We sell spraying equipment to growers through farm-machinery dealers. They ask for a folding spraying quadcopter for vines, slopes and wet plots where a tractor can't go.

1. Volume is 400 aircraft a year. It sits in the middle of the professional price range: cost matters, but not ahead of reliability.
2. It carries 10 L (10 kg) of liquid. Take-off mass with a full tank is 29 kg at most.
3. It hovers for 12 minutes at take-off mass on one charge. Our dealers' chargers serve 12-cell, 44.4 V lithium packs, so it must use one.
4. For gusts, every rotor must be able to give at least 1.5 times its own share of hover thrust.
5. It sprays up to 4 L/min in total, and the pilot can change droplet size in flight.
6. One person folds it without tools. Folded, with its propellers on, it stands within 1,650 mm long, 900 mm wide and 800 mm high, so that two fit a van.
7. The tank comes out for rinsing, and the battery is changed with the tank in place, both without tools.
8. It works in rain, dust and spray drift from 0 to 40 °C. Parts that touch the liquid must stand common crop chemicals.
9. It survives a 3 g landing that falls on one side only.
10. Whatever hangs low must survive brushing the crop, and return to its place by itself.
11. The pilot sees ahead and straight down. The aircraft senses obstacles in front and its height over the crop.

## Design

**Thrust, propellers and twelve minutes**

At 29 kg the aircraft weighs 284 N, or 71 N a rotor. Propeller size decides the energy. With four 830 mm discs (2.16 m²) the ideal hover power is 284^1.5 / √(2 × 1.2 × 2.16) = 2.1 kW. At 60 % overall efficiency that is 3.5 kW, or 79 A. A 16 Ah pack holds 710 Wh, which gives 12.1 minutes. With 700 mm propellers the same sum gives 4.2 kW and 10 minutes, so they lose. Going larger is limited by the spacing: front and rear rotors stand 904 mm apart, which leaves 74 mm between the 830 mm discs.

I size each drive for 140 N. Hover at about 2,600 rpm asks an estimated 2.6 N m, and torque follows thrust, so the peak asks 2.6 × 140 / 71 = 5.1 N m. A direct-drive outrunner rated at 2.9 N m, with 5.5 N m at its peak, covers that on average without gears; for the rear pair see point 4.

**A hole in the middle for the tank**

The liquid must sit near the centre, or the trim changes as it drains. My first thought is one closed body with the tank slung below. On a 156 x 176 mm footprint, 10 L needs about 390 mm of height. Under a frame whose underside is at 413 mm, that nearly reaches the ground. Instead I use a front and a rear body joined by two side beams round an open bay of 186 x 184 mm. The tank drops in from above, with a narrow column between the beams and a wider head over them.

The beams are 25 x 60 mm 6063 extrusions. Two front rotors at peak bend the frame by 280 N × 0.452 m = 127 N m, or 63 N m a beam, which is about 10 MPa at mid-bay. A web splits each beam into a lane for cables and a chamber for the frame bolts.

The bodies are moulded in PA6-GF30. Bulkheads, bosses, seats and drains come in one shot, and the holes across the draw are drilled in jigs, so those need no slides. At 400 a year these are the hardest tools to pay for. Fabricated sheet would avoid them, but then every bulkhead and post is a part to join and seal.

**Arms that cross**

Each arm reaches 570 mm from its hinge. Folded by 108°, front and rear arms cross 189 mm from the centreline. At equal height they would collide. I set the front pair 60 mm higher, which leaves 20 mm between the 40 mm tubes. Clips on the beams hold the folded arms.

Peak lift puts 140 N × 0.57 m = 80 N m on the hinge. The carbon tube (40 x 37 mm) sees 67 N m where it leaves its socket, or 40 MPa. Two 8 mm pins, whose bearings lie about 33 mm apart, can carry the 80 N m as 2.4 kN each, and the loom passes between them. An over-centre latch would hold the arm at one point, and its wear would show as play. I choose a threaded sleeve, M50 x 2, that wedges over a 4.5° cone on the root and takes up wear. Nine turns draw it back 18 mm and free the hinge.

Each aluminium root bracket is held by four M5 screws. At the body wall the moment is 140 N × 0.611 m = 86 N m, so each of the two lower screws pulls with about 1.4 kN, if only the 30 mm pitch counts as lever. A 4 mm backing plate spreads that over the 3 mm wall, and metal sleeves in the plastic take the screws' clamp.

**Rotor and pod**

The bell carries the magnets and the hub, so torque never enters the shaft. Lift pulls the bell against the shaft's head. The moulded blades turn on 10 mm steel bushes let into the hub and top plate. I expect about 2 kN of pull on a blade, to be confirmed on a spin stand; the weakest section, about 116 mm² beside the pivot hole, then sees 17 MPa. Pods are die-cast, since 1,600 a year justify the die, and they hold the speed controllers.

**Droplets, and a lance that gives way**

Fixed nozzles tie droplet size to flow. A spinning disc under each rear motor separates the two. At 2.5 L/min and 14,000 rpm an 88 mm disc asks 0.042 kg/s × 1,466 rad/s × (0.044 m)² = 0.12 N m, against 0.13 N m rated, without air drag. The 2 L/min that the brief asks takes 0.095 N m; drag is to be measured. A 5 L/min diaphragm pump sits in a recess of the tank and feeds both discs through a flow meter.

Each disc hangs on a lance that swings up to 60° either way between stops. A ball plunger holds it plumb, and its weight brings it back.

**Tank, legs and sheet parts**

The tank is rotationally moulded HDPE, which suits a hollow part at 400 a year. Its inserts sit in blind bosses, so below the liquid only the outlet pierces the wall. Two bent lugs and four thumb screws hold it on the beams.

The legs are 20 x 1.2 mm 6061 tube, splayed 20°. A 3 g landing on one side gives 427 N a leg, of which 146 N acts across it. Over 343 mm to the socket's mouth that is 50 N m and, with the 401 N along the leg, 165 MPa, even if the cross brace gives no help; the alloy yields near 275 MPa. With the balance point 50 mm aft, a rear leg may have to bear 593 N, which gives 229 MPa. The lance, camera and LiDAR brackets are bent from laser-cut sheet, with no tools to pay for.

**Wiring**

The battery slides into the rear body on to a floating socket. Its plus and minus leads run side by side through the left beam to a distribution board in the front body, so they form no loop round the compass. Motor looms run inside the arms. The atomisers' leads run outside, with a sealed connector before each lance. The front cover has a sponge gasket and ten screws. The rear cover has four captive thumb screws and no gasket, so water that enters there leaves by drain holes. A tilting camera and a two-way LiDAR hang at the nose.

**Assembly and service**

Beams, bodies and leg trestles are bolted together with eight M5 x 80 bolts. Then come skids, beam caps and clips, arms with their pods, lances, electronics and the front cover. The tank goes in from above, then the propellers, and the battery and its cover last. For rinsing, the operator undoes four thumb screws, a plug and the push-fit hose, and lifts the tank out.

**Check against the brief**

1. Volume: the processes suit 400 a year. Cost: not costed.
2. Tank of 10 L: to be tested by filling. Take-off mass: missed. The 19.2 kg budget plus 10 kg is 29.2 kg. My tally of the pieces is nearer 20.7 kg, still to be weighed; that would leave 8.3 kg for liquid. So 1.7 kg must come off the dry aircraft, or at least 2.9 kg with the larger pack of point 3; if that can't be found, I must ask the buyer to accept less than 10 L. Flying at 31.9 kg instead would ask 2.9 × 31.9 / 29 = 3.2 N m of a rear drive in hover, over its rating, and a still larger pack.
3. Hover: 12.1 minutes only to a flat pack. With a fifth in reserve it is 9.7 minutes, so in practice missed. Twelve minutes with that reserve take 3.5 kW × 0.2 h / 0.8 = 875 Wh, so a 20 Ah pack, about 1.2 kg heavier and in a larger bay. Its 888 Wh leave under 2 % to spare on an assumed efficiency, so hover power must be measured before the pack's size is fixed. At 40 °C (air of 1.13 kg/m³) it takes 902 Wh, so the pack must exceed 20 Ah.
4. Thrust: 140 / 71 = 1.97 on average. The pack and the atomisers move the balance point about 50 mm aft, so a rear rotor hovers at about 80 N and has 1.75; the 1.5 asked takes 120 N and about 4.4 N m. Met on paper. Its hover torque is then about 2.9 N m, right at the rating, and the larger pack of point 3 sits aft and takes it over. So the rear drives need a higher rating, or weight must move forward; then motor temperature is to be tested with that pack.
5. Flow and droplet range: to be tested. The pump's 5 L/min is its most, and the anti-drip valves alone ask 0.5 bar. The losses in hoses, meter and spouts have to be summed against the pump's curve first.
6. Folded size: about 1,470 x 770 x 725 mm, within 1,650 x 900 x 800 mm, without tools. Met.
7. Tank and battery without tools: met, with thumb screws, a hand-screwed plug, a push-fit hose and a buckle.
8. Weather and chemicals: to be tested, the ungasketed rear body first. The cap's EPDM seal swells in oil-based sprays and must change to one that stands them.
9. Landing: to be drop-tested. The rubber feet sit beyond the legs. The balance point puts 853 × 341 / 582 = 500 N on a rear foot. With that force at the foot's middle, 144 mm past the leg's fitting, the 20 x 1 mm skid sees 72 N m and about 267 MPa. Up to 82 N m then goes into the leg's lower end, or about 266 MPa. Both are only 3 % below yield, so both tubes need thicker walls. The moulded sockets are the other doubt; their stress has to be worked out.
10. Brushing the crop: partly missed. The lances should give way across the arm at about 2 N at the disc, which is to be tested, but they are rigid along it. The lance needs a joint that also yields along the arm and springs back; its stiffness, so that the running disc doesn't shake the lance, and the way of lead and hose past it have still to be worked out. The antennas under the rear body are flexible whips with a sprung neck, since rods on a knuckle would stay where the crop pushed them. Their range is to be tested. The camera hangs on rubber bobbins that spring back, but whether they and its tilt servo stand a brush has to be worked out.
11. View: met, as the camera tilts from ahead to straight down. Sensing: the LiDAR looks both ways; ranges to be tested over crop.

One weakness comes with four rotors: if a drive fails, the aircraft comes down. So the flight controller must be set to keep it inside a mapped plot, which the operator clears of people, with a margin round it still to be worked out from speed and height. The model that follows doesn't have the changes still open in points 2, 3, 4, 8, 9 and 10; all of them hold up its release.

design.py (build123d, millimetres) builds the pieces and their assembly, and ends with product, the parts list, where each made piece names the folder of its shop programs. Its other words: bodies: what moves as one, the first standing still; joins: how the copies of a body hold; joints: a tree, each at 0 in the pose drawn; stops: copies that meet at the end of a range; followers: pushed along until they touch; cables: drawn only; order: each copy with the way it comes from, and how far; show: about six seconds of the product at work; limbs: a latch, tab or flap that bends as part of its piece; carries: the load of its use; yearly: how many are made in a year; spec: the ratings, loads, sizes and flows of such a product; drives: what moves each axis; tools: tool points with their payload; balances: it walks, flies, swims or balances. Part 1 of 5:

FILE: design.py
"""Folding spraying quadcopter with a 10 L tank. The nose points to -y; +x is the aircraft's left."""
import functools
import itertools
import math

from build123d import *


# ---- Airframe
PIN_X, PIN_Y, ARM_SWEEP, ARM_REACH = 163, 211, 25, 570
FRONT_Z, REAR_Z, FOLD = 503, 443, 108
BAY_Y, WALL, COVER_WALL, DRAFT = 92, 3, 2, 1
ROOM_R, NOOK_R = 1.5, 1  # inside corners of the mouldings: within the bodies, and on their outside, the covers and the beam caps
BEAM_X, BEAM_W, BEAM_Z, BEAM_H, BEAM_WALL, BEAM_RIB, BEAM_END = 93, 25, 413, 60, 1.5, 5, 156
BEAM_OUT, BEAM_TOP, BEAM_MID = BEAM_X + BEAM_W, BEAM_Z + BEAM_H, BEAM_Z + BEAM_H / 2
BOLT_X, BOLT_SPREAD, LANE_W, LANE_X = 109, 22, 10, 99.5  # a web in the beam parts the bolts from the lane of the leads
BULKHEAD_Y, BULKHEAD_END, WEBS_X, BACKING, BACKING_T, BACKING_HOLE, BAR, BAR_T, PLATE_R = 216, 112, (26, 62), (46, 45), 4, 22, (23, 60), 3, 4
CAP_Y, CAP_HALF, CAP_T, CAP_SCREW_Y, CAP_SCREW_Z = 124, 31, 12, 22, 17
CLIP_W, CLIP_BASE, CLIP_MOUTH, CLIP_R, CLIP_SHIFT, FRONT_CLIP_Y, LIMITER_D, LIMITER_FLANGE = 14, 4, 37.2, 25.8, 0.7, 134, 5.5, 0.5
SPACER_D, SPACER_BORE, KNURL_D, ROOT_LIMITER_L, SOCKET_LIMITER_L = 8, 5.3, 8.1, (3.5, 4), 4  # limiters take the clamp of every M5 screw through plastic
FRONT_RIM, REAR_RIM, CHIN_Z, SUMP_Z, BELLY_Z, COVER_TOP = 532, 483, 433, 381, 406, 559
NOSE_Y, NOSE_RAKE, TAIL_RAKE, SEAM_Y, SEAM_RISE = -304, 14.5, 24, 228, 30
GASKET_T, GASKET_GAP, GASKET_W, GASKET_EYE = 1.6, 1, 4, (9.6, 5.6)
RIM_SCREW_X, RIM_SCREW_IN, RIM_NOSE_IN, RIM_BOSS_D, RIM_HOLE_L, RIM_STOP_D, NICHE_D = (29, 86), 5, 7, 9.6, 9, 5.4, 7.2  # screws round the front cover's rim
COVER_HOLE_D = 3.7  # the front cover's holes take up the scatter of two mouldings
COVER_SPRING, M4_WASHER = (8, 4.2, 0.3, 0.36), (4.3, 9, 0.8)  # a DIN 2093 B 8 at its working height under each thumb screw of the rear cover
SEAL_HOLE, SEAL_TIGHT, BEAM_PLUG_T, CHIN_HOLE, LEAD_SEAL_HOLE = 40, 0.4, 2, 14, 12  # every hole for a lead passes its plug
DRAIN_D, DRAIN_Y, REAR_DRAIN_D, REAR_DRAINS = 7, -103, 4, [(60, 200), (24, 240), (64, 230), (24, 278), (55, 278)]
SUMP_HALF, SUMP_RIBS_Y = 76, (-182, -174, -166)
PANEL_DEEP, PANEL_TOP, PANEL_X, SIDE_SCREW_Y, SIDE_SCREW_Z = 1, 519, (33, 88), (-127, -101), 505
TAB, TAB_Y, TAB_Z, TAB_LEAN, TAB_RIVET_D, TAB_RIVET_PITCH = (10, 22), 233, 518, 15, 3, 11

# ---- Landing gear
GEAR_D, GEAR_WALL, LEG_WALL, TRACK, LEG_Y, LEG_SPLAY, SKID_Z = 20, 1, 1.2, 253, 128, 20, 16.5
SKID_END, FOOT_END, FOOT_D, FOOT_L, FOOT_GROOVES = 320, 329, 33, 76, (9.5, 18)
BRACE_AT, SOCKET_MOUTH, LEG_TOP, SOCKET_D, PLATE_T = 146, 343, 405, 27, 4.2
TEE_HALF, TEE_REACH, TEE_EAR_AT, SKID_STOP, BRACE_STOP, BRACE_PIN = 19, 50, 41, 10.1, 30, 23
EAR_OUT, EAR_HALF, SOCKET_EARS, GUSSET_X, GUSSET_HALF, GUSSET_Z = 15.5, 7, (352, 371), 8, 26, (380, 416.5)

# ---- Arm hinge: x runs out along the arm from the pins, and the arm folds toward +y
TUBE_D, TUBE_BORE, TUBE_FROM, TUBE_SHORT = 40, 37, 47, 50
GLUE_LINE, RIVET_D, RIVET_HOLE, ROOT_RIVET_X, POD_RIVET_X = 0.15, 4, 4.1, 77, -81
BLOCK, BLOCK_BACK, BLOCK_FACE, NOSE_END, NOSE_BORE = 60, -41, 25, 40, 42
FORK_GAP, FORK_BACK, FORK_FRONT, FORK_FLOOR, FORK_R, FORK_RELIEF = 42.6, -32.5, 22, -26, 8.5, (20, 52)
LOCK_D, LOCK_PITCH, LOCK_TURNS, LOCK_FROM, LOCK_TO, NOSE_R, NOSE_TAPER = 50, 2, 9, 45, 66, 25.2, 4.5
LOCK_BORE, LOCK_PLAY = 48.1, 0.15  # M50 x 2, 6H on 6g: the sleeve is bored to size, and each thread is cut this much free
ROOT_Y, ROOT_Z, LOOM_HOLE, SEAT_WIDE = 16, 15, 22, (-29, 25)
CHEEK_HOLES, DRIVER_WAY = [(12, 18, 14), (-22.5, 11, 16)], 55
PIN_LOCK_Z, PIN_LOCK_L = 25.6, 8
PIN_D, PIN_L, BUSH_D, BUSH_L, BUSH_FLANGE, EAR_Z, EAR_GAP = 8, 16, 11, 6.5, 2.2, 19, 24
KNUCKLE_BACK, KNUCKLE_D, KNUCKLE_SLOT, SOCKET_R, SOCKET_END = -12, 41.6, 18, 21.5, 90
SLEEVE_FROM, SLEEVE_TO, SLEEVE_THREAD, SLEEVE_R, SLEEVE_CORE, SLEEVE_RIBS = 28, 100, 70, 28.5, 23.9, 30
COVER_SCREW_X, COVER_SCREW_Y = -8, 21
TIES_AT, HOSE_DROP, LEAD_EYE_R, LEAD_EYE_ANGLE = (200, 366), 32, 23.5, 50
LEAD_D, JOINT_AT, JOINT_SLOPE, JOINT_L, JOINT_D = 3.5, (485, 7, -36), 11, 28, 11.5  # the atomiser's lead and its in-line connector

# ---- Drive: z from the arm's axis, and the arm lies toward -x
POD_R, POD_TOP, POD_BOTTOM, POD_FLOOR, POD_BOSS, POD_POST_AT = 47.5, 11, -19, -16.5, -25, 22.5
LAMP_X, POD_VENT_AT, POD_VENT_PITCH, POD_VENT_W = -32, (-120, -60, 0, 60, 120), 7, 2.4
SADDLE_END, SADDLE_R, SADDLE_GAP, PINCH_X, PINCH_Y, PINCH_EAR, SADDLE_WINDOWS = -105, 23.5, 0.5, (-97, -86), 26, 7, (-90, -72)
BASE_Z, BASE_T, BASE_R, BASE_TOP, SPIGOT_R = 4, 6, 37, 43, 15
BEARING_BORE, BEARING_D, BEARING_W, BEARING_SPACER_D = 12, 24, 6, 15  # ball bearing 6901
BEARING_SPACER_L = BASE_TOP - BASE_Z - 2 * BEARING_W
STATOR_Z, STATOR_H, STATOR_R, SLOTS, POLES, KEY_D, KEY_L, KEY_OUT, KEY_Z = 18, 20, 40.5, 36, 42, 3, 5, 1.6, 24
BELL_Z, BELL_R, BELL_STEP, BELL_TOP, BELL_CROWN_R, BELL_SEAT_R, VENTS, VENT_AT, VENT_D = 12, 46.5, 44, 50, 44.5, 44, 12, 41, 8
CROWN_RELIEF, CROWN_T = (23, 42), 3
SHAFT_HEAD_D, SHAFT_HEAD_T, SHAFT_BORE, CLIP_D, CLIP_T = 20, 2, 6, 9, 1.1  # groove for a DIN 6799 clip
HUB_W, HUB_T, HUB_EAR_T, HUB_EAR, HUB_SCREW, PIVOT_AT, POST_FROM, POST_TO, POST_W = 26, 11, 5, (30, 43), (9, 16.5), 39, 21, 27, 18
WASHER_T, ROOT_T, ROOT_R, TOP_PLATE_T, BLADE_FOLD = 1, 10, 11.7, 3, 95
POST_RELIEF_R = ROOT_R + 0.7  # each post is hollowed to clear the gate's vestige on the blade's root
PIVOT_D, PIVOT_SUNK, PIVOT_SPIGOT, SPRING_D, SPRING_T, SPRING_H = 10, 2, 8, 20, 0.5, 0.7  # the spring is a DIN 2093 C 20 at its working height
PIVOT_L = SPRING_H + ROOT_T + 2 * WASHER_T
POST_TOP = HUB_T + PIVOT_L
BLADE_Z = BELL_TOP + POST_TOP - WASHER_T - ROOT_T / 2
BLADE_L, BLADE_EDGE, NECK_T, NECK_BLEND = 376, 0.9, 6.2, 6
# a groove round the eye and slots along the pull core the root from above, and leave the stretched underside whole
CORE_W, CORE_DEEP, CORE_RING_R, CORE_RING_ARC, CORE_SLOT_L, CORE_SLOTS = 2, 4.5, 8.3, 210, 5, [(9.3, 2.4), (7.2, 6.8)]
# from the pivot; leading and trailing edge across; their heights; thickness in the middle and at the edges.
# The neck is a full bar that rises into the aerofoil, so that the blade's pull takes back much of the lift's moment
BLADE_ROWS = [(0, 11, -11, 0, 0, NECK_T, 5.7), (16, 11, -11, 0, 0, NECK_T, 5.7), (32, 14, -17, 3, -2, 6.1, 3.4), (52, 19, -30, 7, -7, 5.3, 1.2)]
BLADE_ROWS += [(*row, BLADE_EDGE) for row in ((76, 23, -41, 9, -11, 4.5), (100, 24, -43, 9, -11.5, 4.2), (150, 23, -39, 8, -8.5, 3.8), (215, 20, -32, 6.5, -4.5, 3.2),
                                              (280, 16, -25, 5.5, -1.5, 2.6), (340, 11, -18, 5, 1.5, 2), (BLADE_L, 4, -11, 4.5, 3, 1.5))]
ROTOR_POSE, ROTOR_HAND = (0, 135, 138, 35), (-1, 1, 1, -1)

# ---- Lance and atomiser, in the drive's frame
LANCE_D, LANCE_WALL, LANCE_PIVOT, LANCE_END, LANCE_SCREW = 18, 2.5, -45, -292, (12, 11)
LANCE_SWING, LANCE_STOP_R, LANCE_PLAY, STOP_HEAD_D, STOP_SLOT_W, LEAD_SLOT_W = 60, 10, 0.3, 7, 7.4, 4.5  # it gives way to a knock, between stops
JOURNALS, JOURNAL_L, GLAND_D, GLAND_THREAD_L, GLAND_L = {1: (5.2, 7), -1: (8.2, 10)}, 3, 8, 10, 12  # the head's outer and inner bush
PLUNGER_D, PLUNGER_L, BALL_D, BALL_SUNK, DIMPLE = 6, 14, 3.5, 0.6, (2.6, 0.8)  # a ball plunger holds it plumb
YOKE_HALF, YOKE_W, SHEET_T, HEAD_D, HEAD_SOCKET, GUARD_BORE, GUARD_D, GUARD_L = 22, 36, 2, 28, 6, 17.5, 22, 90
HOUSING_TOP, HOUSING_NECK, HOUSING_END, HOUSING_D, HOUSING_SCREW_Z, SPINNER_D, SPINNER_L = -263, -281, -338, 42, -285.5, 28, 42
SHROUD_R, SHROUD_RIM_R, SHROUD_H, SHROUD_T, SHROUD_SCREW_AT, FEED_AT, FEED_D, FEED_SEAT, FEED_TOP = 38, 49, 14, 2.5, 17.5, 29, 7, 7.5, 26.5
DISC_R, DISC_Z, DISC_T, DISC_RIBS, DISC_RIBS_FROM, SPINDLE_D, SPINDLE_FLAT = 44, -21, 2, 24, 14, 6, 2.4
SPOUT_D, SPOUT_WALL, SPOUT_R, SPOUT_BEND, SPOUT_RUN, SPOUT_TAIL, SPOUT_GAP, SPOUT_SOCKET = 4, 0.5, 8, 75, 7.7, 2, 2, 4
SUCTION_HOSE, PRESSURE_HOSE, ARM_HOSE, PORT_DEEP = 12, 8, 6, 12  # outside diameters; every port is a push-fit for its hose

# ---- Tank
TANK_Z, COLUMN_X, COLUMN_Y, TANK_R, TANK_WALL = 245, 78, 88, 14, 2.5
# corners of the head, one tank radius inside its skin
TANK_HEAD = [(100, -52, 526), (100, 70, 526), (86, -90, 584), (100, -62, 584), (100, 108, 602), (62, 140, 610), (100, -56, 604), (56, -86, 618), (44, 40, 664), (56, 116, 636), (24, 146, 626)]
NECK_AT, NECK_LEAN, NECK_D, NECK_TOP, NECK_BORE = (0, 100, 655), 20, 108, 50, 90
STRAINER_SEAT_D, STRAINER_SEAT = 94, 2.5
NECK_PITCH, NECK_CORE, NECK_LAND, STUB_TOP, STUB_HOLE, SPIGOT_L = 5, 102.6, 7, 22, 96, 5
NECK_PLAY = 0.6  # the neck's thread is cut this much under size, so that the cap runs free when the HDPE is warm or swollen
HANDLE_Y, HANDLE_Z, HANDLE_W, HANDLE_T = (-78, 16), 705, 44, 40
RECESS_X, RECESS_Y, RECESS_Z, HOSE_GROOVE_X, HOSE_GROOVE_Y = 20, 44, (275, 402), 40, 14
TANK_PADS = [(x, s * 46, z) for x, z in ((61, 420), (77, 448), (77, 452), (60, 452)) for s in (1, -1)]  # their ramps centre the tank between the beams
LID_D, LID_H, LID_RIBS, SEAL_D, SEAL_T, OUTLET_D = 124, 35, 12, 102.1, 3, 20
SEAL_SQUEEZE, LID_THREAD_L, VENT_HOLE, VENT_BORE, OUTLET_X, OUTLET_DROP, OUTLET_L = 1, 16, 14, 10, -8, 16, 28
STAND_AT, STAND_H, STAND_TOP, STAND_SOLE = (53, 63), 41, 20, 13
LUG, LUG_FOOT, LUG_T, LUG_L, LUG_SLOT, LUG_SCREW_Y, LUG_SCREW_Z, THUMB_X, THUMB_Y = 32, 40, 3, 100, (9.5, 5.5), (-38, 0, 38), 495, BOLT_X, 20
NUT_D, NUT_L, NUT_POCKET = 8, 9.5, 11
LUG_SCREW_SLOT, PUMP_HOLE_D = 7.5, 5.6  # slots in the lugs and wide holes in the pump's foot take up the tank's shrinkage, under washers
PUMP_SCREWS = [(y, z) for y in (-27, 27) for z in (305, 365)]

# ---- Electrics
BOARD_SIZE, BOARD_Y, BOARD_Z, BOARD_T, BOARD_SCREW = (132, 76), -142, 392, 2, (60, 32)
TRAY_Z, TRAY_POST_D, TRAY_POSTS = 484, 7.6, [(106, -128), (-106, -128), (72, -205), (-72, -205)]
CONVERTER_AT, CONVERTER, CONVERTER_SCREW = (76, -129), (38, 50, 16), 18
# the battery leans with the tail, and slides in along that rake
BATTERY, BATTERY_CORNER, BATTERY_AT, BATTERY_PLUG_Y, BUTTON_Z, BUTTON_HOLE = (140, 172, 122), 14, (202, 458), -14, 92, 24
GUIDE_Y, GUIDE_PLAY, GUIDE_LEAD, PEDESTAL, SOCKET_Z, SOCKET_SCREW = 272, 0.1, (8, 17), (32, 155, 198), -21, 22
STRAP_POST, STRAP_W, STRAP_T, PUMP_SOCKET_AT = (80, 240, 470), 20, 1.2, (48, 138)
CLAMP_AT, CLAMP_ANGLE, CLAMP_REACH, CLAMP_W, CLAMP_T, LEAD_EXIT = (58, 165, 433), 38, 12, 10, 1.8, (79, 196)  # the clamp of the battery's leads, and where an atomiser's lead leaves the floor
CAMERA_Y, CAMERA_Z, CAMERA_D, CRADLE_HALF, CRADLE_Z, HANGER_Z, HANGER_X, DAMPER_AT = -242, 360, 37, 30, 389, 406, 16, (19, 22)
LIDAR_SCREW_X, LIDAR_SCREW_Z, LIDAR_W, LIDAR_Z, LIDAR_LEAD_Z = 10, 490, 40, 468, 452
CHIN_LEADS, CHIN_LEAD_Y, METER_LEAD_D = [(-2, 4), (2.5, 2.5)], -230, 9
TRUNNION_D, CAMERA_BUSH_D, CAMERA_END = 7, 11, -28  # the camera's lead leaves through its hollow trunnion
ANTENNA_AT, METER_AT, METER_SCREW, METER_LEAD_Y = (90, 258), (-24, 116), 42, 106
PUCK_AT = (84, -205)


# ---------------------------------------------------------------- geometry
def sin(angle):
    return math.sin(math.radians(angle))


def cos(angle):
    return math.cos(math.radians(angle))


def tan(angle):
    return math.tan(math.radians(angle))


def aim(at, way=(0, 0, 1)):
    """A place whose z points along way."""
    return Plane(Vector(at), z_dir=Vector(way)).location


def spot(place, *point):
    return tuple((place * Pos(*point)).position)


def heading(place, *way):
    return tuple(Vector(spot(place, *way)) - place.position)


def rod(a, b, d, d_end=None):
    plane, length = Plane(Vector(a), z_dir=Vector(b) - Vector(a)), (Vector(b) - Vector(a)).length
    return Solid.make_cone(d / 2, d_end / 2, length, plane) if d_end else Solid.make_cylinder(d / 2, length, plane)


def block(x0, x1, y0, y1, z0, z1):
    return Solid.make_box(abs(x1 - x0), abs(y1 - y0), abs(z1 - z0), Plane((min(x0, x1), min(y0, y1), min(z0, z1))))


def ring(points):
    return Wire.make_polygon([Vector(*p) for p in points])


def turned(profile, axis="Z"):
    """An outline of (radius, height), revolved."""
    if axis == "Z":
        return Solid.revolve(Face(ring([(r, 0, h) for r, h in profile])), 360, Axis.Z)
    return Solid.revolve(Face(ring([(h, r * cos(-45), r * sin(-45)) for r, h in profile])), 360, Axis.X)


def drilled(holes):
    """Holes (mouth, way, diameter, depth) as a twist drill leaves them."""
    return [turned([(0, 0), (d / 2, 0), (d / 2, depth), (0, depth + d / 2 / tan(59))]).moved(aim(at, way)) for at, way, d, depth in holes]


def grown(outline, by):
    """An anticlockwise outline with each side moved outward."""
    out = []
    for a, b, c in zip(outline[-1:] + outline[:-1], outline, outline[1:] + outline[:1]):
        m, n = (Vector(q[1] - p[1], p[0] - q[0]).normalized() for p, q in ((a, b), (b, c)))
        move = (m + n) * (by / (1 + m.dot(n)))
        out.append((b[0] + move.X, b[1] + move.Y))
    return out


def drafted(outline, z0, z1, angle=DRAFT):
    """An anticlockwise outline at z0, drawn to z1; it narrows by the angle."""
    far = grown(outline, -abs(z1 - z0) * tan(angle))
    ends = [[(x, y, z) for x, y in points] for points, z in ((outline, z0), (far, z1))]
    sides = [Face(ring([ends[0][k - 1], ends[0][k], ends[1][k], ends[1][k - 1]])) for k in range(len(outline))]
    solid = Solid(Shell([Face(ring(ends[0])), Face(ring(ends[1])), *sides]))
    return solid.fix()


def oblong(x0, x1, y0, y1):
    x0, x1, y0, y1 = min(x0, x1), max(x0, x1), min(y0, y1), max(y0, y1)
    return [(x0, y0), (x1, y0), (x1, y1), (x0, y1)]


def rib(a, b, z_tip, z_root, thick=1.8, angle=0.6):
    """An upright rib from a to b that thickens toward its root."""
    n = Vector(b[1] - a[1], a[0] - b[0]).normalized() * thick / 2
    return drafted([(a[0] + n.X, a[1] + n.Y), (b[0] + n.X, b[1] + n.Y), (b[0] - n.X, b[1] - n.Y), (a[0] - n.X, a[1] - n.Y)], z_tip, z_root, -angle)


def flute(at, out, d, z_narrow, z_wide, angle=DRAFT):
    """An upright round-ended bar, d across at its narrow end, from a point in plan outward."""
    rise, reach = z_wide - z_narrow, 20
    with BuildPart(mode=Mode.PRIVATE) as bar:
        with BuildSketch(Plane((at[0] + out[0] * reach / 2, at[1] + out[1] * reach / 2, z_wide), x_dir=(*out, 0), z_dir=(0, 0, -rise))):
            SlotCenterToCenter(reach, d + 2 * abs(rise) * tan(angle))
        extrude(amount=abs(rise), taper=angle)
    return bar.part


def faceted(half, wall=0.0, opening=0, past=0.0, whole=False):
    """The convex body round these corners and their mirror images, each facet moved in by the wall; the top (1) or bottom (-1) opens instead, and moves out by past."""
    points = list(half) + ([] if whole else [(-x, y, z) for x, y, z in half if x])
    facets = {}
    for a, b, c in itertools.combinations(points, 3):
        u, v = ([q[i] - a[i] for i in range(3)] for q in (b, c))
        normal = [u[i - 2] * v[i - 1] - u[i - 1] * v[i - 2] for i in range(3)]
        if (size := math.hypot(*normal)) > 1e-3:
            for n in ([way * x / size for x in normal] for way in (1, -1)):
                if all(math.sumprod(p, n) < math.sumprod(a, n) + 1e-5 for p in points):
                    facets[tuple(round(x, 5) + 0.0 for x in n)] = (n, math.sumprod(a, n) + (past if n[2] * opening > 0.8 else -wall))
    faces = []
    for n, reach in facets.values():
        plane = Plane(Vector(*n) * reach, z_dir=n)
        outline = [tuple(plane.origin + plane.x_dir * x + plane.y_dir * y) for x, y in oblong(-2000, 2000, -2000, 2000)]
        for m, limit in facets.values():
            if m is not n:
                edges = [(p, q, math.sumprod(p, m) - limit, math.sumprod(q, m) - limit) for p, q in zip(outline, outline[1:] + outline[:1])]
                outline = [r for p, q, g, h in edges for r in [p] * (g < 1e-7) + ([tuple(x + (y - x) * g / (g - h) for x, y in zip(p, q))] if min(g, h) < -1e-7 and max(g, h) > 1e-7 else [])]
        if len(outline) > 2:
            faces.append(Face(ring(outline)))
    return Solid(Shell(faces)).fix()


def on_facet(body, start, way):
    """The place where a ray meets a body, with z out of it and y upward."""
    at, out = body.find_intersection_points(Axis(start, way))[0]
    return Plane(at, x_dir=Vector(0, 0, 1).cross(out), z_dir=out).location


def level(outline, z):
    return [(x, y, z) for x, y in outline]


def both_sides(half):
    return [*half, *[(-x, y) for x, y in half[::-1]]]


def rounded(solid, radius):
    """A body grown all round, with round edges; by a negative radius it shrinks, with round inside corners."""
    return solid.offset_3d([], radius, kind=Kind.ARC)


SIDES = (1, -1)
CORNERS = [(1, -1), (-1, -1), (1, 1), (-1, 1)]  # front left, front right, rear left, rear right
ARM_ANGLE = (-ARM_SWEEP, 180 + ARM_SWEEP, ARM_SWEEP, 180 - ARM_SWEEP)
FOLD_WAY = (1, -1, -1, 1)
ARMS = [Pos(sx * PIN_X, sy * PIN_Y, FRONT_Z if sy < 0 else REAR_Z) * Rot(0, 0, angle) for (sx, sy), angle in zip(CORNERS, ARM_ANGLE)]
HINGES = [arm * Rot(0 if way > 0 else 180, 0, 0) for arm, way in zip(ARMS, FOLD_WAY)]
PODS = [arm * Pos(ARM_REACH, 0, 0) for arm in ARMS]
ROTORS = [Pos(pod.position) * Rot(0, 0, angle) for pod, angle in zip(PODS, ROTOR_POSE)]
BLADES = [rotor * Rot(0, 0, angle) * Pos(PIVOT_AT, 0, BLADE_Z) for rotor in ROTORS for angle in (0, 180)]
LEG = Pos(TRACK, 0, SKID_Z) * Rot(0, -LEG_SPLAY, 0)
LEG_SIDES = [Pos(0, sy * LEG_Y, 0) * Rot(0, 0, 0 if sx > 0 else 180) for sx, sy in CORNERS]
LEGS = [side * LEG for side in LEG_SIDES]
NECK = Pos(*NECK_AT) * Rot(-NECK_LEAN, 0, 0)
PACK = Pos(0, *BATTERY_AT) * Rot(-TAIL_RAKE, 0, 0)
UP, DOWN = (0, 0, 1), (0, 0, -1)


def seat(corner, across, back=0.4):
    """Where the body's wall stands behind a root bracket, in plan."""
    return spot(HINGES[corner], BLOCK_BACK - back, across, 0)[:2]


def bay_wall(z):
    return BAY_Y + (FRONT_RIM - z) * tan(0.7)


def nose(z):
    return NOSE_Y + (FRONT_RIM - z) * tan(NOSE_RAKE)


def on_seam(outline):
    """Points in plan, lifted on to the slanting seam between the tail and its cover."""
    return [(x, y, REAR_RIM + (y - SEAM_Y) * tan(SEAM_RISE)) for x, y in outline]


def clip_x(y):
    """Where a folded arm passes, y past the middle."""
    return PIN_X + (PIN_Y + y) * tan(90 + ARM_SWEEP - FOLD)


# ---------------------------------------------------------------- bodies
FRONT_PLAN = [(23, NOSE_Y), (62, -290), seat(0, -38), seat(0, 26), (127, -BAY_Y)]
REAR_PLAN, TAIL_PLAN = [(126, 160), seat(2, 26), (109.4, SEAM_Y)], [(104.5, 277), (77, 321), (53, 349)]
LAP_Z = BEAM_TOP + 2 * WALL
FRONT_HULLS = [
    level(FRONT_PLAN, FRONT_RIM) + level([(22, nose(BEAM_TOP)), (57, -278), seat(0, -37, 1.2), seat(0, 25, 1.2), (126, -bay_wall(BEAM_TOP))], BEAM_TOP),
    level([(21, nose(LAP_Z)), (55, -277), (102, -218), (91, -165)], LAP_Z) + level([(20, nose(CHIN_Z)), (44, -267), (82, -208), (82, -166)], CHIN_Z),
    level([(BEAM_X - 0.1, -bay_wall(LAP_Z)), (BEAM_X - 0.1, -202)], LAP_Z) + level([(BEAM_X - 1, -bay_wall(BEAM_Z)), (BEAM_X - 1, -172)], BEAM_Z),
    level([(SUMP_HALF + 1, -bay_wall(440)), (SUMP_HALF + 1, -191)], 440) + level([(SUMP_HALF, -bay_wall(SUMP_Z)), (SUMP_HALF, -190)], SUMP_Z)]
REAR_HULLS = [
    level([*REAR_PLAN[:2], seat(2, -62)], REAR_RIM) + level([(125, 161), seat(2, 25, 1.3), seat(2, -60, 1.3)], BELLY_Z),
    on_seam([(110.5, 217), *TAIL_PLAN]) + level([(109, 219), (101, 270), (60, 284)], BELLY_Z),
    level([(125, bay_wall(REAR_RIM)), (125, 185)], REAR_RIM) + level([(124.8, bay_wall(BEAM_TOP)), (124.8, 184)], BEAM_TOP),
    level([(BEAM_X - 0.1, bay_wall(LAP_Z)), (BEAM_X - 0.1, 176)], LAP_Z) + level([(BEAM_X - 1, bay_wall(BEAM_Z)), (BEAM_X - 1, 175)], BEAM_Z)]
NOSE_OUT = Vector(0, -cos(NOSE_RAKE), -sin(NOSE_RAKE))
LIDAR_SCREWS = [Vector(s * LIDAR_SCREW_X, nose(LIDAR_SCREW_Z), LIDAR_SCREW_Z) for s in SIDES]
LIDAR_LEAD = aim((0, nose(LIDAR_LEAD_Z), LIDAR_LEAD_Z), -NOSE_OUT)
ROOT_BOLTS = [(y, z) for y in (-ROOT_Y, ROOT_Y) for z in (-ROOT_Z, ROOT_Z)]
SIDE_SCREWS = [on_facet(faceted(FRONT_HULLS[0]), (s * 200, y, SIDE_SCREW_Z), (-s, 0, 0)) for s in SIDES for y in SIDE_SCREW_Y]  # they shut the holes for accessories
# the forward screws of a rear arm lie in a corner, and their holes go on through it as a way for the driver
SEAT_HOLES = [[(spot(arm, BLOCK_BACK, y, z), heading(arm, -1, 0, 0), d, DRIVER_WAY if k > 1 and y * FOLD_WAY[k] > 0 else 5) for y, z, d in [*[(y, z, SPACER_D) for y, z in ROOT_BOLTS], (0, 0, LOOM_HOLE + 2)]] for k, arm in enumerate(ARMS)]
FRONT_BODY_HOLES = [((s * (BEAM_X + 1), -LEG_Y, BEAM_MID), (-s, 0, 0), SEAL_HOLE, 6) for s in SIDES] + [(tuple(p + NOSE_OUT), tuple(-NOSE_OUT), 3.4, 6) for p in LIDAR_SCREWS]
FRONT_BODY_HOLES += [(spot(LIDAR_LEAD, 0, 0, -1), tuple(-NOSE_OUT), LEAD_SEAL_HOLE, 6), *SEAT_HOLES[0], *SEAT_HOLES[1]]
FRONT_BODY_HOLES += [(spot(place, 0, 0, 0), heading(place, 0, 0, -1), 3.4, 5) for place in SIDE_SCREWS]
REAR_BODY_HOLES = [((s * (BEAM_X + 1), LEG_Y, BEAM_MID), (-s, 0, 0), SEAL_HOLE, 6) for s in SIDES] + SEAT_HOLES[2] + SEAT_HOLES[3]
REAR_BODY_HOLES += [(spot(PACK, 0, BATTERY[1] / 2 + 10, BUTTON_Z), heading(PACK, 0, -1, 0), BUTTON_HOLE, 8)]  # a finger reaches the battery's button
REAR_BODY_HOLES += [(spot(PACK, s * SOCKET_SCREW, BATTERY_PLUG_Y, SOCKET_Z), heading(PACK, 0, 0, -1), 4.5, 5) for s in SIDES]
BOARD_POSTS = [(sx * BOARD_SCREW[0], BOARD_Y + sy * BOARD_SCREW[1]) for sx, sy in CORNERS]
CHEEK_OUT = Vector(FRONT_PLAN[1][1] - FRONT_PLAN[0][1], FRONT_PLAN[0][0] - FRONT_PLAN[1][0]).normalized()
CHEEK_SCREW = (Vector(FRONT_PLAN[0]) + Vector(FRONT_PLAN[1])) / 2 - CHEEK_OUT * RIM_NOSE_IN
# each screw in the front cover's rim: its place, and the way out of the body
BAY_SCREWS = [((s * x, -BAY_Y - RIM_SCREW_IN), (0, 1)) for s in SIDES for x in RIM_SCREW_X]
NOSE_SCREWS = [((s * CHEEK_SCREW.X, CHEEK_SCREW.Y), (s * CHEEK_OUT.X, CHEEK_OUT.Y)) for s in SIDES]
RIM_SCREWS = [at for at, _ in BAY_SCREWS + NOSE_SCREWS]
CLAMP = Pos(*CLAMP_AT) * Rot(0, 0, CLAMP_ANGLE)
CLAMP_POST = spot(CLAMP, CLAMP_REACH, 0, 0)


@functools.cache
def tub(end, wall=0.0, past=0.0):
    """The outside of the front (-1) or rear (1) body, or the room in it; its rim moves up by past."""
    first, *rest = [faceted(hull, wall, 1, past) for hull in (FRONT_HULLS if end < 0 else REAR_HULLS)]
    return first.fuse(*rest).clean()


def seat_pad(k):
    """The flat face that a root bracket is bolted to."""
    top = FRONT_RIM - FRONT_Z if k < 2 else REAR_RIM - REAR_Z
    return block(BLOCK_BACK - 2, BLOCK_BACK, *(FOLD_WAY[k] * y for y in (SEAT_WIDE[0], SEAT_WIDE[1] - 1)), -BLOCK / 2, top).moved(ARMS[k])


def bolt_holes(end):
    return [rod((s * BOLT_X, end * (LEG_Y + dy), BEAM_TOP - 1), (s * BOLT_X, end * (LEG_Y + dy), BEAM_TOP + WALL + 1), SPACER_D) for s in SIDES for dy in (-BOLT_SPREAD, BOLT_SPREAD)]


def post(x, y, z_root, z_top, d):
    return rod((x, y, z_top), (x, y, z_root), d, d + 2 * (z_top - z_root) * tan(0.6))


def front_outside():
    """The tub with four gussets under each root bracket: drawn one radius large, and shrunk."""
    r, under = NOOK_R, -BLOCK / 2
    side = [(12, under, 1.6), (11.9, under - 3, 1.57), (-82, under - 59, 1), (-112, under - 59, 1), (-112, under, 1.6)]
    gussets = [faceted([(x, FOLD_WAY[k] * y + s * t, z) for x, z, t in side for s in SIDES], -r, whole=True).moved(ARMS[k]) for k in (0, 1) for y in (-21, -8, 5, 18)]
    return rounded(tub(-1, -r, r).fuse(*gussets), -r)


def front_room():
    """The room between walls, ribs and bosses: drawn one radius small, and grown."""
    r = ROOM_R
    # a bulkhead carries the arms' moment from seat to seat, and webs to the nose keep it from buckling
    ribs = [rib((-130, -BULKHEAD_Y), (130, -BULKHEAD_Y), FRONT_RIM - 4 + r, CHIN_Z, 2.8 + 2 * r, 0.5)]
    ribs += [rib((s * x, -BULKHEAD_Y), (s * x, NOSE_Y), FRONT_RIM - 8 + r, CHIN_Z, 1.5 + 2 * r, 0.5) for s in SIDES for x in WEBS_X]
    bosses = [flute(at, out, RIM_BOSS_D + 2 * r, FRONT_RIM + 2 * r, SUMP_Z, 0.5) for at, out in BAY_SCREWS]
    bosses += [post(x, y, BEAM_TOP, FRONT_RIM + 2 * r, RIM_BOSS_D + 2 * r) for (x, y), _ in NOSE_SCREWS]
    bosses += [post(x, y, CHIN_Z, TRAY_Z + r, TRAY_POST_D + 2 * r) for x, y in TRAY_POSTS[2:]] + [post(x, y, SUMP_Z, BOARD_Z + r, 8 + 2 * r) for x, y in BOARD_POSTS]
    return rounded(tub(-1, WALL + r, r).cut(*ribs, *bosses), r)


def make_front_body(holes=FRONT_BODY_HOLES):
    with BuildPart() as body:
        add(front_outside())
        add([seat_pad(k) for k in (0, 1)])
        add([rib((s * (SUMP_HALF - 1), y), (s * (SUMP_HALF + 2), y), SUMP_Z, CHIN_Z + 1, 1.2) for s in SIDES for y in SUMP_RIBS_Y])
        add(front_room(), mode=Mode.SUBTRACT)
        for s in SIDES:  # a sunk panel on each cheek of the nose
            add(drafted(oblong(s * PANEL_X[0], s * PANEL_X[1], NOSE_Y - 5, -BULKHEAD_Y), BEAM_TOP, PANEL_TOP) - faceted(FRONT_HULLS[0], PANEL_DEEP, -1, 2), mode=Mode.SUBTRACT)
        # the boss of each screw in the rim is cored from outside by a flute in the rear wall, or down to the raked nose
        for at, out in BAY_SCREWS:
            add(flute(at, out, RIM_BOSS_D - 5.2, FRONT_RIM - RIM_HOLE_L - WALL, SUMP_Z - 1, 0.5), mode=Mode.SUBTRACT)
        for (x, y), _ in NOSE_SCREWS:
            add(rod((x, y, FRONT_RIM), (x, y, BEAM_TOP), 3.9, 2.7) & tub(-1, WALL + 0.2), mode=Mode.SUBTRACT)
        add([rod((x, y, FRONT_RIM), (x, y, FRONT_RIM - RIM_HOLE_L), 4) for x, y in RIM_SCREWS], mode=Mode.SUBTRACT)
        add([post(x, y, BEAM_TOP + 1, TRAY_Z, TRAY_POST_D) for x, y in TRAY_POSTS[:2]])  # these two stand in the ledge bars
        add([rod((x, y, TRAY_Z), (x, y, TRAY_Z - 10), 4) for x, y in TRAY_POSTS], mode=Mode.SUBTRACT)
        add([rod((x, y, CHIN_Z), (x, y, TRAY_Z - 16), 4.6, 3.6) for x, y in TRAY_POSTS[2:]], mode=Mode.SUBTRACT)
        add([rod((x, y, BOARD_Z), (x, y, SUMP_Z + WALL), 4) for x, y in BOARD_POSTS], mode=Mode.SUBTRACT)
        with Locations(*[(s * HANGER_X, CAMERA_Y, CHIN_Z + WALL / 2) for s in SIDES]):
            Cylinder(2.25, WALL + 1, mode=Mode.SUBTRACT)
        with Locations((0, CHIN_LEAD_Y, CHIN_Z + WALL / 2)):
            Cylinder(CHIN_HOLE / 2, WALL + 1, mode=Mode.SUBTRACT)
        with Locations((0, DRAIN_Y, SUMP_Z + WALL / 2)):
            Cylinder(DRAIN_D / 2, WALL + 1, mode=Mode.SUBTRACT)
        add(bolt_holes(-1) + drilled(holes), mode=Mode.SUBTRACT)
    return body.part


def shelf_top(x):
    return REAR_Z - BLOCK / 2 - (x - 108) * tan(0.6)


def battery_room():
    """What the ribs leave for the battery: a V that it settles in, between guides with a lead-in."""
    half, (wide, deep) = BATTERY[0] / 2 + GUIDE_PLAY, GUIDE_LEAD
    slot = drafted(oblong(-half, half, 100, 330), BELLY_Z, REAR_RIM, -0.5) & block(-90, 90, -140, BATTERY[1] / 2, 0, 200).moved(PACK)
    return [slot, faceted([(half + out, y, z) for out, z in ((0, REAR_RIM - deep), (wide, REAR_RIM)) for y in (BULKHEAD_Y - 5, GUIDE_Y + 5)])]


def pedestal(wall=0.0):
    """It carries the battery's socket, and is cored from below."""
    half, front, back = PEDESTAL
    return drafted(oblong(wall - half, half - wall, front + wall, back - wall), BELLY_Z - 1, REAR_RIM) - block(-90, 90, -140, 90, SOCKET_Z - wall, 200).moved(PACK)


REAR_POSTS = [*[(s * STRAP_POST[0], *STRAP_POST[1:]) for s in SIDES], CLAMP_POST]


def rear_room():
    """The room between walls, ribs, pedestal and posts: drawn one radius small, and grown."""
    r = ROOM_R
    # a bulkhead carries the arms' moment under the battery, which rests on it and on its rails
    ribs = [rib((-130, y), (130, y), REAR_RIM - 3 + r, BELLY_Z, thick + 2 * r, 0.5) for y, thick in ((BULKHEAD_Y, 3.2), (GUIDE_Y, 1.8))]
    ribs += [rib((s * 48, BULKHEAD_Y), (s * 48, 320), REAR_RIM - 20 + r, BELLY_Z, 1.8 + 2 * r, 0.5) for s in SIDES]
    posts = [post(x, y, BELLY_Z, top + r, 9 + 2 * r) for x, y, top in REAR_POSTS]
    return rounded(tub(1, WALL + r, r).cut(*ribs, pedestal(-r), *posts), r)


def make_rear_body(holes=REAR_BODY_HOLES):
    under = -BLOCK / 2
    with BuildPart() as body:
        add(rounded(tub(1, -NOOK_R, NOOK_R), -NOOK_R))
        for k, s in zip((2, 3), SIDES):  # a ribbed shelf under each root bracket
            add(seat_pad(k))
            shelf = [(BLOCK_BACK - 3, SEAT_WIDE[0] + 1), (-5, SEAT_WIDE[0] + 1), (22, -10), (22, 10), (-5, SEAT_WIDE[1] - 1), (BLOCK_BACK - 3, SEAT_WIDE[1] - 1)]
            top, low = ([spot(ARMS[k], x, FOLD_WAY[k] * y, 0)[:2] for x, y in outline] for outline in (shelf, grown(shelf, -0.2)))
            add(faceted([(x, y, shelf_top(s * x)) for x, y in top] + level(low, BELLY_Z), whole=True))
            for (x0, y0), (x1, y1) in (((-6, -25.6), (17, -9.5)), ((19, -7), (19, 5.5)), ((18, 8), (-6, 21.6))):
                pocket = [(x, FOLD_WAY[k] * y) for x, y in ((BLOCK_BACK - 1, y0), (x0, y0), (x1, y1), (BLOCK_BACK - 1, y1))][::FOLD_WAY[k]]
                add(rounded(drafted(grown(pocket, -NOOK_R), BELLY_Z - REAR_Z - NOOK_R, under - 3.8 - NOOK_R), NOOK_R).moved(ARMS[k]), mode=Mode.SUBTRACT)
        add(rear_room(), mode=Mode.SUBTRACT)
        add(battery_room(), mode=Mode.SUBTRACT)
        add([rod((s * BULKHEAD_END, BULKHEAD_Y, BELLY_Z), (s * BULKHEAD_END, BULKHEAD_Y, BELLY_Z + 6.8), 2.8, 2.4) for s in SIDES], mode=Mode.SUBTRACT)  # cores where it meets wall and shelf
        add(rounded(pedestal(WALL + ROOM_R), ROOM_R), mode=Mode.SUBTRACT)
        for x, y, top in REAR_POSTS:
            add([rod((x, y, top), (x, y, top - 10), 5), rod((x, y, BELLY_Z), (x, y, top - 15), 5.6, 4.6)], mode=Mode.SUBTRACT)
        with Locations(*[(s * LEAD_EXIT[0], LEAD_EXIT[1], BELLY_Z + WALL / 2) for s in SIDES]):
            Cylinder(LEAD_SEAL_HOLE / 2, WALL + 1, mode=Mode.SUBTRACT)
        with Locations(*[(s * ANTENNA_AT[0], ANTENNA_AT[1], BELLY_Z + WALL / 2) for s in SIDES]):
            Cylinder(3.25, WALL + 1, mode=Mode.SUBTRACT)
        with Locations(*[(s * x, y, BELLY_Z + WALL / 2) for s in SIDES for x, y in REAR_DRAINS]):
            Cylinder(REAR_DRAIN_D / 2, WALL + 1, mode=Mode.SUBTRACT)
        for x, y, d in [*[(METER_AT[0] + s * METER_SCREW, METER_AT[1] - 8, 4.5) for s in SIDES], (METER_AT[0], METER_LEAD_Y, METER_LEAD_D), (*PUMP_SOCKET_AT, 12.2)]:
            with Locations((x, y, BEAM_Z + WALL / 2)):
                Cylinder(d / 2, WALL + 1, mode=Mode.SUBTRACT)
        add(bolt_holes(1) + drilled(holes), mode=Mode.SUBTRACT)
    return body.part


FRONT_COVER_Z = FRONT_RIM + GASKET_GAP
FRONT_COVER_HULL = level(FRONT_PLAN, FRONT_COVER_Z) + level([(20, -293), (54, -281), (104, -226), (122, -176), (117, -BAY_Y - 0.8)], COVER_TOP)
REAR_COVER_HULL = level([(121, 94), REAR_PLAN[2]], REAR_RIM) + on_seam(TAIL_PLAN) + [(119, 99, 493), (96, 145, 562), (75, 174, 609), (40, 185, 631)]
TAIL_PULL = Vector(0, sin(TAIL_RAKE), cos(TAIL_RAKE))
COVER_SCREWS = [spot(arm, COVER_SCREW_X, s * COVER_SCREW_Y, 0)[:2] for arm in ARMS for s in SIDES]
TABS = [on_facet(faceted(REAR_COVER_HULL), (s * 200, TAB_Y, TAB_Z), (-s, 0, 0)) * Rot(0, 0, s * TAB_LEAN) for s in SIDES]
TAB_HOLES = [(0, s * TAB_RIVET_PITCH / 2, TAB_RIVET_D + 0.1) for s in SIDES]
REAR_COVER_HOLES = [((x, y, REAR_RIM + COVER_WALL + 1), DOWN, 4.5, COVER_WALL + 2) for x, y in COVER_SCREWS[4:]]
REAR_COVER_HOLES += [(spot(place, x, y, 0), heading(place, 0, 0, -1), d, 4) for place in TABS for x, y, d in TAB_HOLES]


def cover_ear(k, reach):
    """The tab of a cover that lies over a root bracket, in plan."""
    return [spot(ARMS[k], x, y, 0)[:2] for x, y in [(-62, -27), (reach - 6, -27), (reach, -21), (reach, 21), (reach - 6, 27), (-62, 27)]]


def niches():
    return [flute(at, out, NICHE_D, FRONT_COVER_Z + COVER_WALL, COVER_TOP + 1) for at, out in BAY_SCREWS + NOSE_SCREWS]


def cover_outside(hull, flanges):
    """A cover's hull, with a round root to each flange."""
    r = NOOK_R
    return rounded(faceted(hull, -r).fuse(*[faceted([tuple(corner) for corner in flange.vertices()], -r, whole=True) for flange in flanges]), -r)


def cover_room(hull):
    """The room under a cover, one radius small."""
    return faceted(hull, COVER_WALL + NOOK_R, -1, NOOK_R)


def make_front_cover():
    r = NOOK_R
    with BuildPart() as cover:
        add(cover_outside(FRONT_COVER_HULL, [drafted(cover_ear(k, 20), FRONT_COVER_Z, FRONT_COVER_Z + COVER_WALL) for k in (0, 1)]))
        niche_walls = [flute(at, out, NICHE_D + 2 * (COVER_WALL + r), FRONT_COVER_Z - 2 * r, COVER_TOP) for at, out in BAY_SCREWS]
        add(rounded(cover_room(FRONT_COVER_HULL).cut(*niche_walls), r), mode=Mode.SUBTRACT)
        add([flute(at, out, NICHE_D + 2 * COVER_WALL, FRONT_COVER_Z, COVER_TOP) & faceted(FRONT_COVER_HULL, 1, -1) for at, out in NOSE_SCREWS])
        for at in RIM_SCREWS:  # each screw sits in a niche outside the seal, and draws a spigot down on to the body, which sets the gasket's squeeze
            add(rod((*at, FRONT_RIM), (*at, FRONT_COVER_Z), RIM_STOP_D - 0.1, RIM_STOP_D))
        add(niches(), mode=Mode.SUBTRACT)
        with Locations(*[(x, y, FRONT_COVER_Z + 1) for x, y in COVER_SCREWS[:4] + RIM_SCREWS]):
            Cylinder(COVER_HOLE_D / 2, 6, mode=Mode.SUBTRACT)
        with Locations(*[(s * PUCK_AT[0], PUCK_AT[1], COVER_TOP - 1) for s in SIDES]):
            Cylinder(6.1, 6, mode=Mode.SUBTRACT)
    return cover.part


def make_rear_cover(holes=REAR_COVER_HOLES):
    outlines = [(124, 93), (124, 166), (-124, 166), (-124, 93)], both_sides(REAR_PLAN), cover_ear(2, 0), cover_ear(3, 0)
    with BuildPart() as cover:
        add(cover_outside(REAR_COVER_HULL, [Solid.extrude(Face(ring(level(outline, REAR_RIM))), TAIL_PULL * (COVER_WALL / TAIL_PULL.Z)) for outline in outlines]))
        add(rounded(cover_room(REAR_COVER_HULL), NOOK_R), mode=Mode.SUBTRACT)
        add(drilled(holes), mode=Mode.SUBTRACT)
    return cover.part


GASKET_OUTLINE = both_sides(FRONT_PLAN)


def make_gasket():
    with BuildPart() as gasket:
        with BuildSketch():
            Polygon(*GASKET_OUTLINE, align=None)
            Polygon(*grown(GASKET_OUTLINE, -GASKET_W), align=None, mode=Mode.SUBTRACT)
            with Locations(*RIM_SCREWS):
                Circle(GASKET_EYE[0] / 2)
                Circle(GASKET_EYE[1] / 2, mode=Mode.SUBTRACT)
        extrude(amount=GASKET_T)
    return gasket.part


# ---------------------------------------------------------------- beams, caps and clips
BEAM_CENTRE = BEAM_X + BEAM_W / 2
CAP_SCREWS = [(y, z) for y in (-CAP_SCREW_Y, 0, CAP_SCREW_Y) for z in (-CAP_SCREW_Z, CAP_SCREW_Z)]
BEAM_HOLES = [((BOLT_X - BEAM_CENTRE, end * LEG_Y + dy, s * BEAM_H / 2), (0, 0, -s), 5.5, BEAM_RIB + 1) for end in SIDES for dy in (-BOLT_SPREAD, BOLT_SPREAD) for s in SIDES]

BEAM_WINDOWS, WINDOW_DEEP = [(end * LEG_Y, 0) for end in SIDES], 2 * BEAM_WALL  # the leads' windows open the inner wall only and leave the web whole
BEAM_TAPS = [((BEAM_W / 2, end * CAP_Y + y, z), (-1, 0, 0), 4, BEAM_RIB + 3) for end in SIDES for y, z in CAP_SCREWS if y or end > 0]
BEAM_TAPS += [((THUMB_X - BEAM_CENTRE, y, s * BEAM_H / 2), (0, 0, -s), 5, BEAM_RIB + 3) for y in (-THUMB_Y, THUMB_Y) for s in SIDES]


def beam_section():
    """Outline, lane and bolt chamber in (x, z). The web and the outer wall stand on either side of the bolts and take their clamp; the walls thicken where they are tapped."""
    w, h, t, deep = BEAM_W / 2, BEAM_H / 2, BEAM_WALL, BEAM_RIB
    web = t - w + LANE_W
    outline = [(w, h - 0.8), (w - 0.8, h), (0.8 - w, h), (-w, h - 0.8)]
    lane_ = [(web, h - t), (t - w, h - t)]
    chamber = [(w - t, CAP_SCREW_Z - 5), (w - deep, CAP_SCREW_Z - 3), (w - deep, CAP_SCREW_Z + 3), (w - t, CAP_SCREW_Z + 5), (w - t, h - deep), (web + t, h - deep)]
    return [[*half, *[(x, -z) for x, z in half[::-1]]] for half in (outline, lane_, chamber)]


def make_beam():
    outline, *hollows = beam_section()
    with BuildPart() as beam:
        with BuildSketch(Plane.XZ):
            Polygon(*outline, align=None)
            for hollow in hollows:
                Polygon(*hollow, align=None, mode=Mode.SUBTRACT)
        extrude(amount=BEAM_END, both=True)
        add(drilled(BEAM_HOLES + BEAM_TAPS), mode=Mode.SUBTRACT)
        with BuildSketch(Plane.YZ.offset(-BEAM_W / 2)):
            with Locations(*BEAM_WINDOWS):
                Circle(SEAL_HOLE / 2)
        extrude(amount=WINDOW_DEEP, mode=Mode.SUBTRACT)
    return beam.part


def make_beam_plug():
    """Shuts a mouth of the leads' lane against spray."""
    with BuildPart() as plug:
        with BuildSketch():
            Polygon(*beam_plug_outline(), align=None)
        extrude(amount=BEAM_PLUG_T)
    return plug.part


def beam_plug_outline():
    return grown(beam_section()[1], -0.05)


def make_beam_cap():
    """A waffle plate: x along the beam, z out of it."""
    r = NOOK_R
    bosses = [post(x, y, 1, CAP_T + 2 * r, 8.2 + 2 * r) for x, y in CAP_SCREWS]
    with BuildPart() as cap:
        add(drafted(oblong(-CAP_HALF, CAP_HALF, -BEAM_H / 2 + 0.5, BEAM_H / 2 - 0.5), 0, CAP_T))
        for across, up in itertools.product(((-28.6, -18.6), (-16.4, -5.6), (-3.4, 3.4), (5.6, 16.4), (18.6, 28.6)), ((-27, -10.5), (-8.3, 8.3), (10.5, 27))):
            pockets = drafted(grown(oblong(*across, *up), -r), CAP_T + r, WALL + r).cut(*bosses)
            add([rounded(pocket, r) for pocket in pockets.solids()], mode=Mode.SUBTRACT)
        add([rod((x, y, 0), (x, y, CAP_T), 4.5, 4.8) for x, y in CAP_SCREWS], mode=Mode.SUBTRACT)
    return cap.part


CLIP_X = BEAM_OUT + CAP_T
FRONT_CLIP_HOLES = [((CLIP_BASE + 1, z, CAP_Y + CAP_SCREW_Y - FRONT_CLIP_Y), (-1, 0, 0), LIMITER_D, CLIP_BASE + 2) for z in (-CAP_SCREW_Z, CAP_SCREW_Z)]
REAR_CLIP_HOLES = [((CLIP_BASE + 1, z, 0), (-1, 0, 0), LIMITER_D, CLIP_BASE + 2) for z in (-CAP_SCREW_Z, CAP_SCREW_Z)]


def jaws(x, y):
    """The C that takes a folded arm, about (x, y), open to +x. Its jaws taper to their tips, spread 1.4 mm each, and let go at 30 to 60 N."""
    half, inner = CLIP_W / 2, TUBE_D / 2 + 1
    outside = turned([(0, -half), (CLIP_R - 0.1, -half), (CLIP_R + 0.1, half), (0, half)]).moved(Pos(x - CLIP_SHIFT, y, 0))
    inside = turned([(0, -half), (inner + 0.13, -half), (inner, half), (0, half)]).moved(Pos(x, y, 0))
    mouth = drafted([(x, y - CLIP_MOUTH / 2), (x + 10, y - CLIP_MOUTH / 2), (x + 13, y - 20.5), (x + 13, y - 30), (x + 30, y - 30), (x + 30, y + 30), (x + 13, y + 30), (x + 13, y + 20.5), (x + 10, y + CLIP_MOUTH / 2), (x, y + CLIP_MOUTH / 2)], half, -half, -DRAFT)
    return outside, [inside, mouth]


def clip_pocket(outline, x, y):
    """A pocket that leaves the C about (x, y) standing."""
    half = CLIP_W / 2
    return drafted(outline, half, 3 - half) - rod((x - CLIP_SHIFT, y, -half), (x - CLIP_SHIFT, y, half), 2 * CLIP_R - 0.4, 2 * CLIP_R - 0.8)


def make_front_clip(holes=FRONT_CLIP_HOLES):
    """x out from the beam cap, y up, z along the beam."""
    x, y, half = clip_x(FRONT_CLIP_Y) - CLIP_X, REAR_Z - BEAM_MID, CLIP_W / 2
    with BuildPart() as clip:
        outside, inside = jaws(x, y)
        add(outside)
        add(drafted([(0, -26), (36, -26), (x - 18, -15), (x - 18, 15), (36, 26), (0, 26)], half, -half))
        add(drafted(oblong(0, CLIP_BASE, -26, 26), half, half + 12, 0.5))
        add(inside, mode=Mode.SUBTRACT)
        for across, s in itertools.product(((CLIP_BASE + 0.2, 12), (14.4, 22.2), (24.6, 33)), SIDES):
            add(drafted(oblong(*across, s * 1.2, s * 23), half, -half + 3), mode=Mode.SUBTRACT)
        add(clip_pocket([(35.5, -23), (x - 18, -12.6), (x - 18, 12.6), (35.5, 23)], x, y), mode=Mode.SUBTRACT)
        add(drilled(holes), mode=Mode.SUBTRACT)
    return clip.part


CLIP_WEB, CLIP_WEB_Z = [(0.15, -25.8), (CLIP_BASE + 2, -25.8), (20, 35), (0.15, 26)], (-5.5, -8.5)  # it stiffens the leg beside the screws


def make_rear_clip(holes=REAR_CLIP_HOLES):
    x, y, half = clip_x(CAP_Y) - CLIP_X, FRONT_Z - BEAM_MID, CLIP_W / 2
    with BuildPart() as clip:
        outside, inside = jaws(x, y)
        add(outside)
        add(drafted([(0, -26), (CLIP_BASE, -26), (CLIP_BASE, 24), (24, 37), (x - 16, y - 17), (x - 18, y + 14), (30, y + 8), (0, 42)], half, -half, 0.5))
        add(drafted(CLIP_WEB, *CLIP_WEB_Z))
        add(inside, mode=Mode.SUBTRACT)
        for pocket in ([(3, 26.5), (19, 37.2), (19, 55), (3, 40)], [(22, 39.5), (34, 41.5), (34, 66), (31, 65.5), (22, 57.5)], [(36.4, 41.4), (x - 17, y - 15), (x - 18, y + 12.3), (36.4, 66.8)]):
            add(clip_pocket(pocket, x, y), mode=Mode.SUBTRACT)
        add(drilled(holes), mode=Mode.SUBTRACT)
    return clip.part


# ---------------------------------------------------------------- landing gear
BRACE_X, _, BRACE_Z = spot(LEG, 0, 0, BRACE_AT)
BRACE_HALF = BRACE_X - BRACE_STOP
LEG_HOLES = [((GEAR_D / 2, 0, BRACE_AT), (-1, 0, 0), 2.3, 4)]  # pilot for a 2.9 tapping screw
SKID_HOLES = [((GEAR_D / 2, 0, s * LEG_Y), (-1, 0, 0), 3.4, GEAR_D + 1) for s in SIDES]
SOCKET_HOLES = [(spot(LEG, 0, 0, SOCKET_MOUTH), heading(LEG, 0, 0, 1), GEAR_D + 0.1, LEG_TOP - SOCKET_MOUTH)] + [((BOLT_X, s * BOLT_SPREAD, BEAM_Z), DOWN, SPACER_D, PLATE_T) for s in SIDES]


def pipe(d, wall, z0, z1, holes=()):
    with BuildPart() as tube:
        with BuildSketch(Plane.XY.offset(z0)):
            Circle(d / 2)
            Circle(d / 2 - wall, mode=Mode.SUBTRACT)
        extrude(amount=z1 - z0)
        if holes:
            add(drilled(holes), mode=Mode.SUBTRACT)
    return tube.part


def make_leg():
    return pipe(GEAR_D, LEG_WALL, SKID_STOP, LEG_TOP, LEG_HOLES)


def make_brace():
    return pipe(GEAR_D, GEAR_WALL, -BRACE_HALF, BRACE_HALF)


def make_skid():
    return pipe(GEAR_D, GEAR_WALL, -SKID_END, SKID_END, SKID_HOLES)


def pinch_ear(x, z):
    """A barrel along y for a pinch screw."""
    return turned([(0, -EAR_HALF), (4.3, -EAR_HALF), (4.5, 0), (4.3, EAR_HALF), (0, EAR_HALF)]).moved(aim((x, 0, z), (0, 1, 0)))


def pinch_slit(z_mouth, z_end):
    """The slit of a clamp on a tube along z, toward +x."""
    return faceted([(x, s * w, z) for x in (0, 24) for s in SIDES for z, w in ((z_mouth, 1.2), (z_end, 0.75))], whole=True)


def make_leg_socket(holes=SOCKET_HOLES):
    top, reach = BEAM_Z, LEG_TOP + 30
    with BuildPart() as socket:
        add(rod((0, 0, SOCKET_MOUTH), (0, 0, reach), SOCKET_D).moved(LEG))
        add(block(0, 200, -50, 50, top - 1, top + 60), mode=Mode.SUBTRACT)
        rim = [(y, inset, drop) for y, inset, thick in ((29, 0.4, PLATE_T - 0.28), (0, 0, PLATE_T), (-29, 0.4, PLATE_T - 0.28)) for drop in (0, thick)]
        add(faceted([(x, y, top - drop) for y, inset, drop in rim for x in (80.6 + inset, 130 - inset + drop * tan(LEG_SPLAY))], whole=True))
        x_low, _, z_low = spot(LEG, -12, 0, SOCKET_MOUTH + 8)
        add(faceted([(x, s * 1.5, z) for x, z in ((82, top - 2), (82, top - 6), (x_low, z_low), (102, top - 2)) for s in SIDES], whole=True))
        low, high = GUSSET_Z  # a gusset fore and aft
        add(faceted([(GUSSET_X + side * t, s * y, z) for y, z, t in ((0, low, 1.4), (0, high, 1.4), (GUSSET_HALF, high, 1), (GUSSET_HALF, high - 2, 1)) for side in SIDES for s in (SIDES if y else (1,))], whole=True).moved(LEG))
        for z in SOCKET_EARS:
            add(pinch_ear(EAR_OUT, z).moved(LEG))
            add(rod((EAR_OUT, -EAR_HALF, z), (EAR_OUT, EAR_HALF, z), 3.4).moved(LEG), mode=Mode.SUBTRACT)
        add(rod((0, 0, SOCKET_MOUTH), (0, 0, reach), GEAR_D - 0.1, GEAR_D - 1.8).moved(LEG), mode=Mode.SUBTRACT)
        add(pinch_slit(SOCKET_MOUTH - 1, SOCKET_EARS[1] + 14).moved(LEG), mode=Mode.SUBTRACT)
        add(drilled(holes), mode=Mode.SUBTRACT)
    return socket.part


def branch(angle):
    """The frame of a tee's branch: z along it, x toward its ear."""
    return Plane((0, 0, 0), x_dir=(sin(angle), -cos(angle), 0), z_dir=(cos(angle), sin(angle), 0)).location


TEE_BOSS, BRACE_ANGLE = 14, 90 + LEG_SPLAY
SLEEVE_HOLE = ((TEE_HALF, 0, 0), (-1, 0, 0), GEAR_D + 0.1, 2 * TEE_HALF + 1)
SKID_TEE_HOLES = [SLEEVE_HOLE, ((0, TEE_REACH, 0), (0, -1, 0), GEAR_D, TEE_REACH - 6), ((0, 0, TEE_BOSS), DOWN, 3.4, 2 * TEE_BOSS)]
BRACE_CLAMP_HOLES = [SLEEVE_HOLE, ((0, -TEE_BOSS, 0), (0, 1, 0), 3.4, 6), (spot(branch(BRACE_ANGLE), 0, 9.1, BRACE_PIN), heading(branch(BRACE_ANGLE), 0, -1, 0), 3.4, 19)]
BRACE_END_HOLES = [((0, 0, TEE_REACH), DOWN, GEAR_D, TEE_REACH), ((0, TEE_BOSS, BRACE_PIN), (0, -1, 0), 3.4, 2 * TEE_BOSS)]
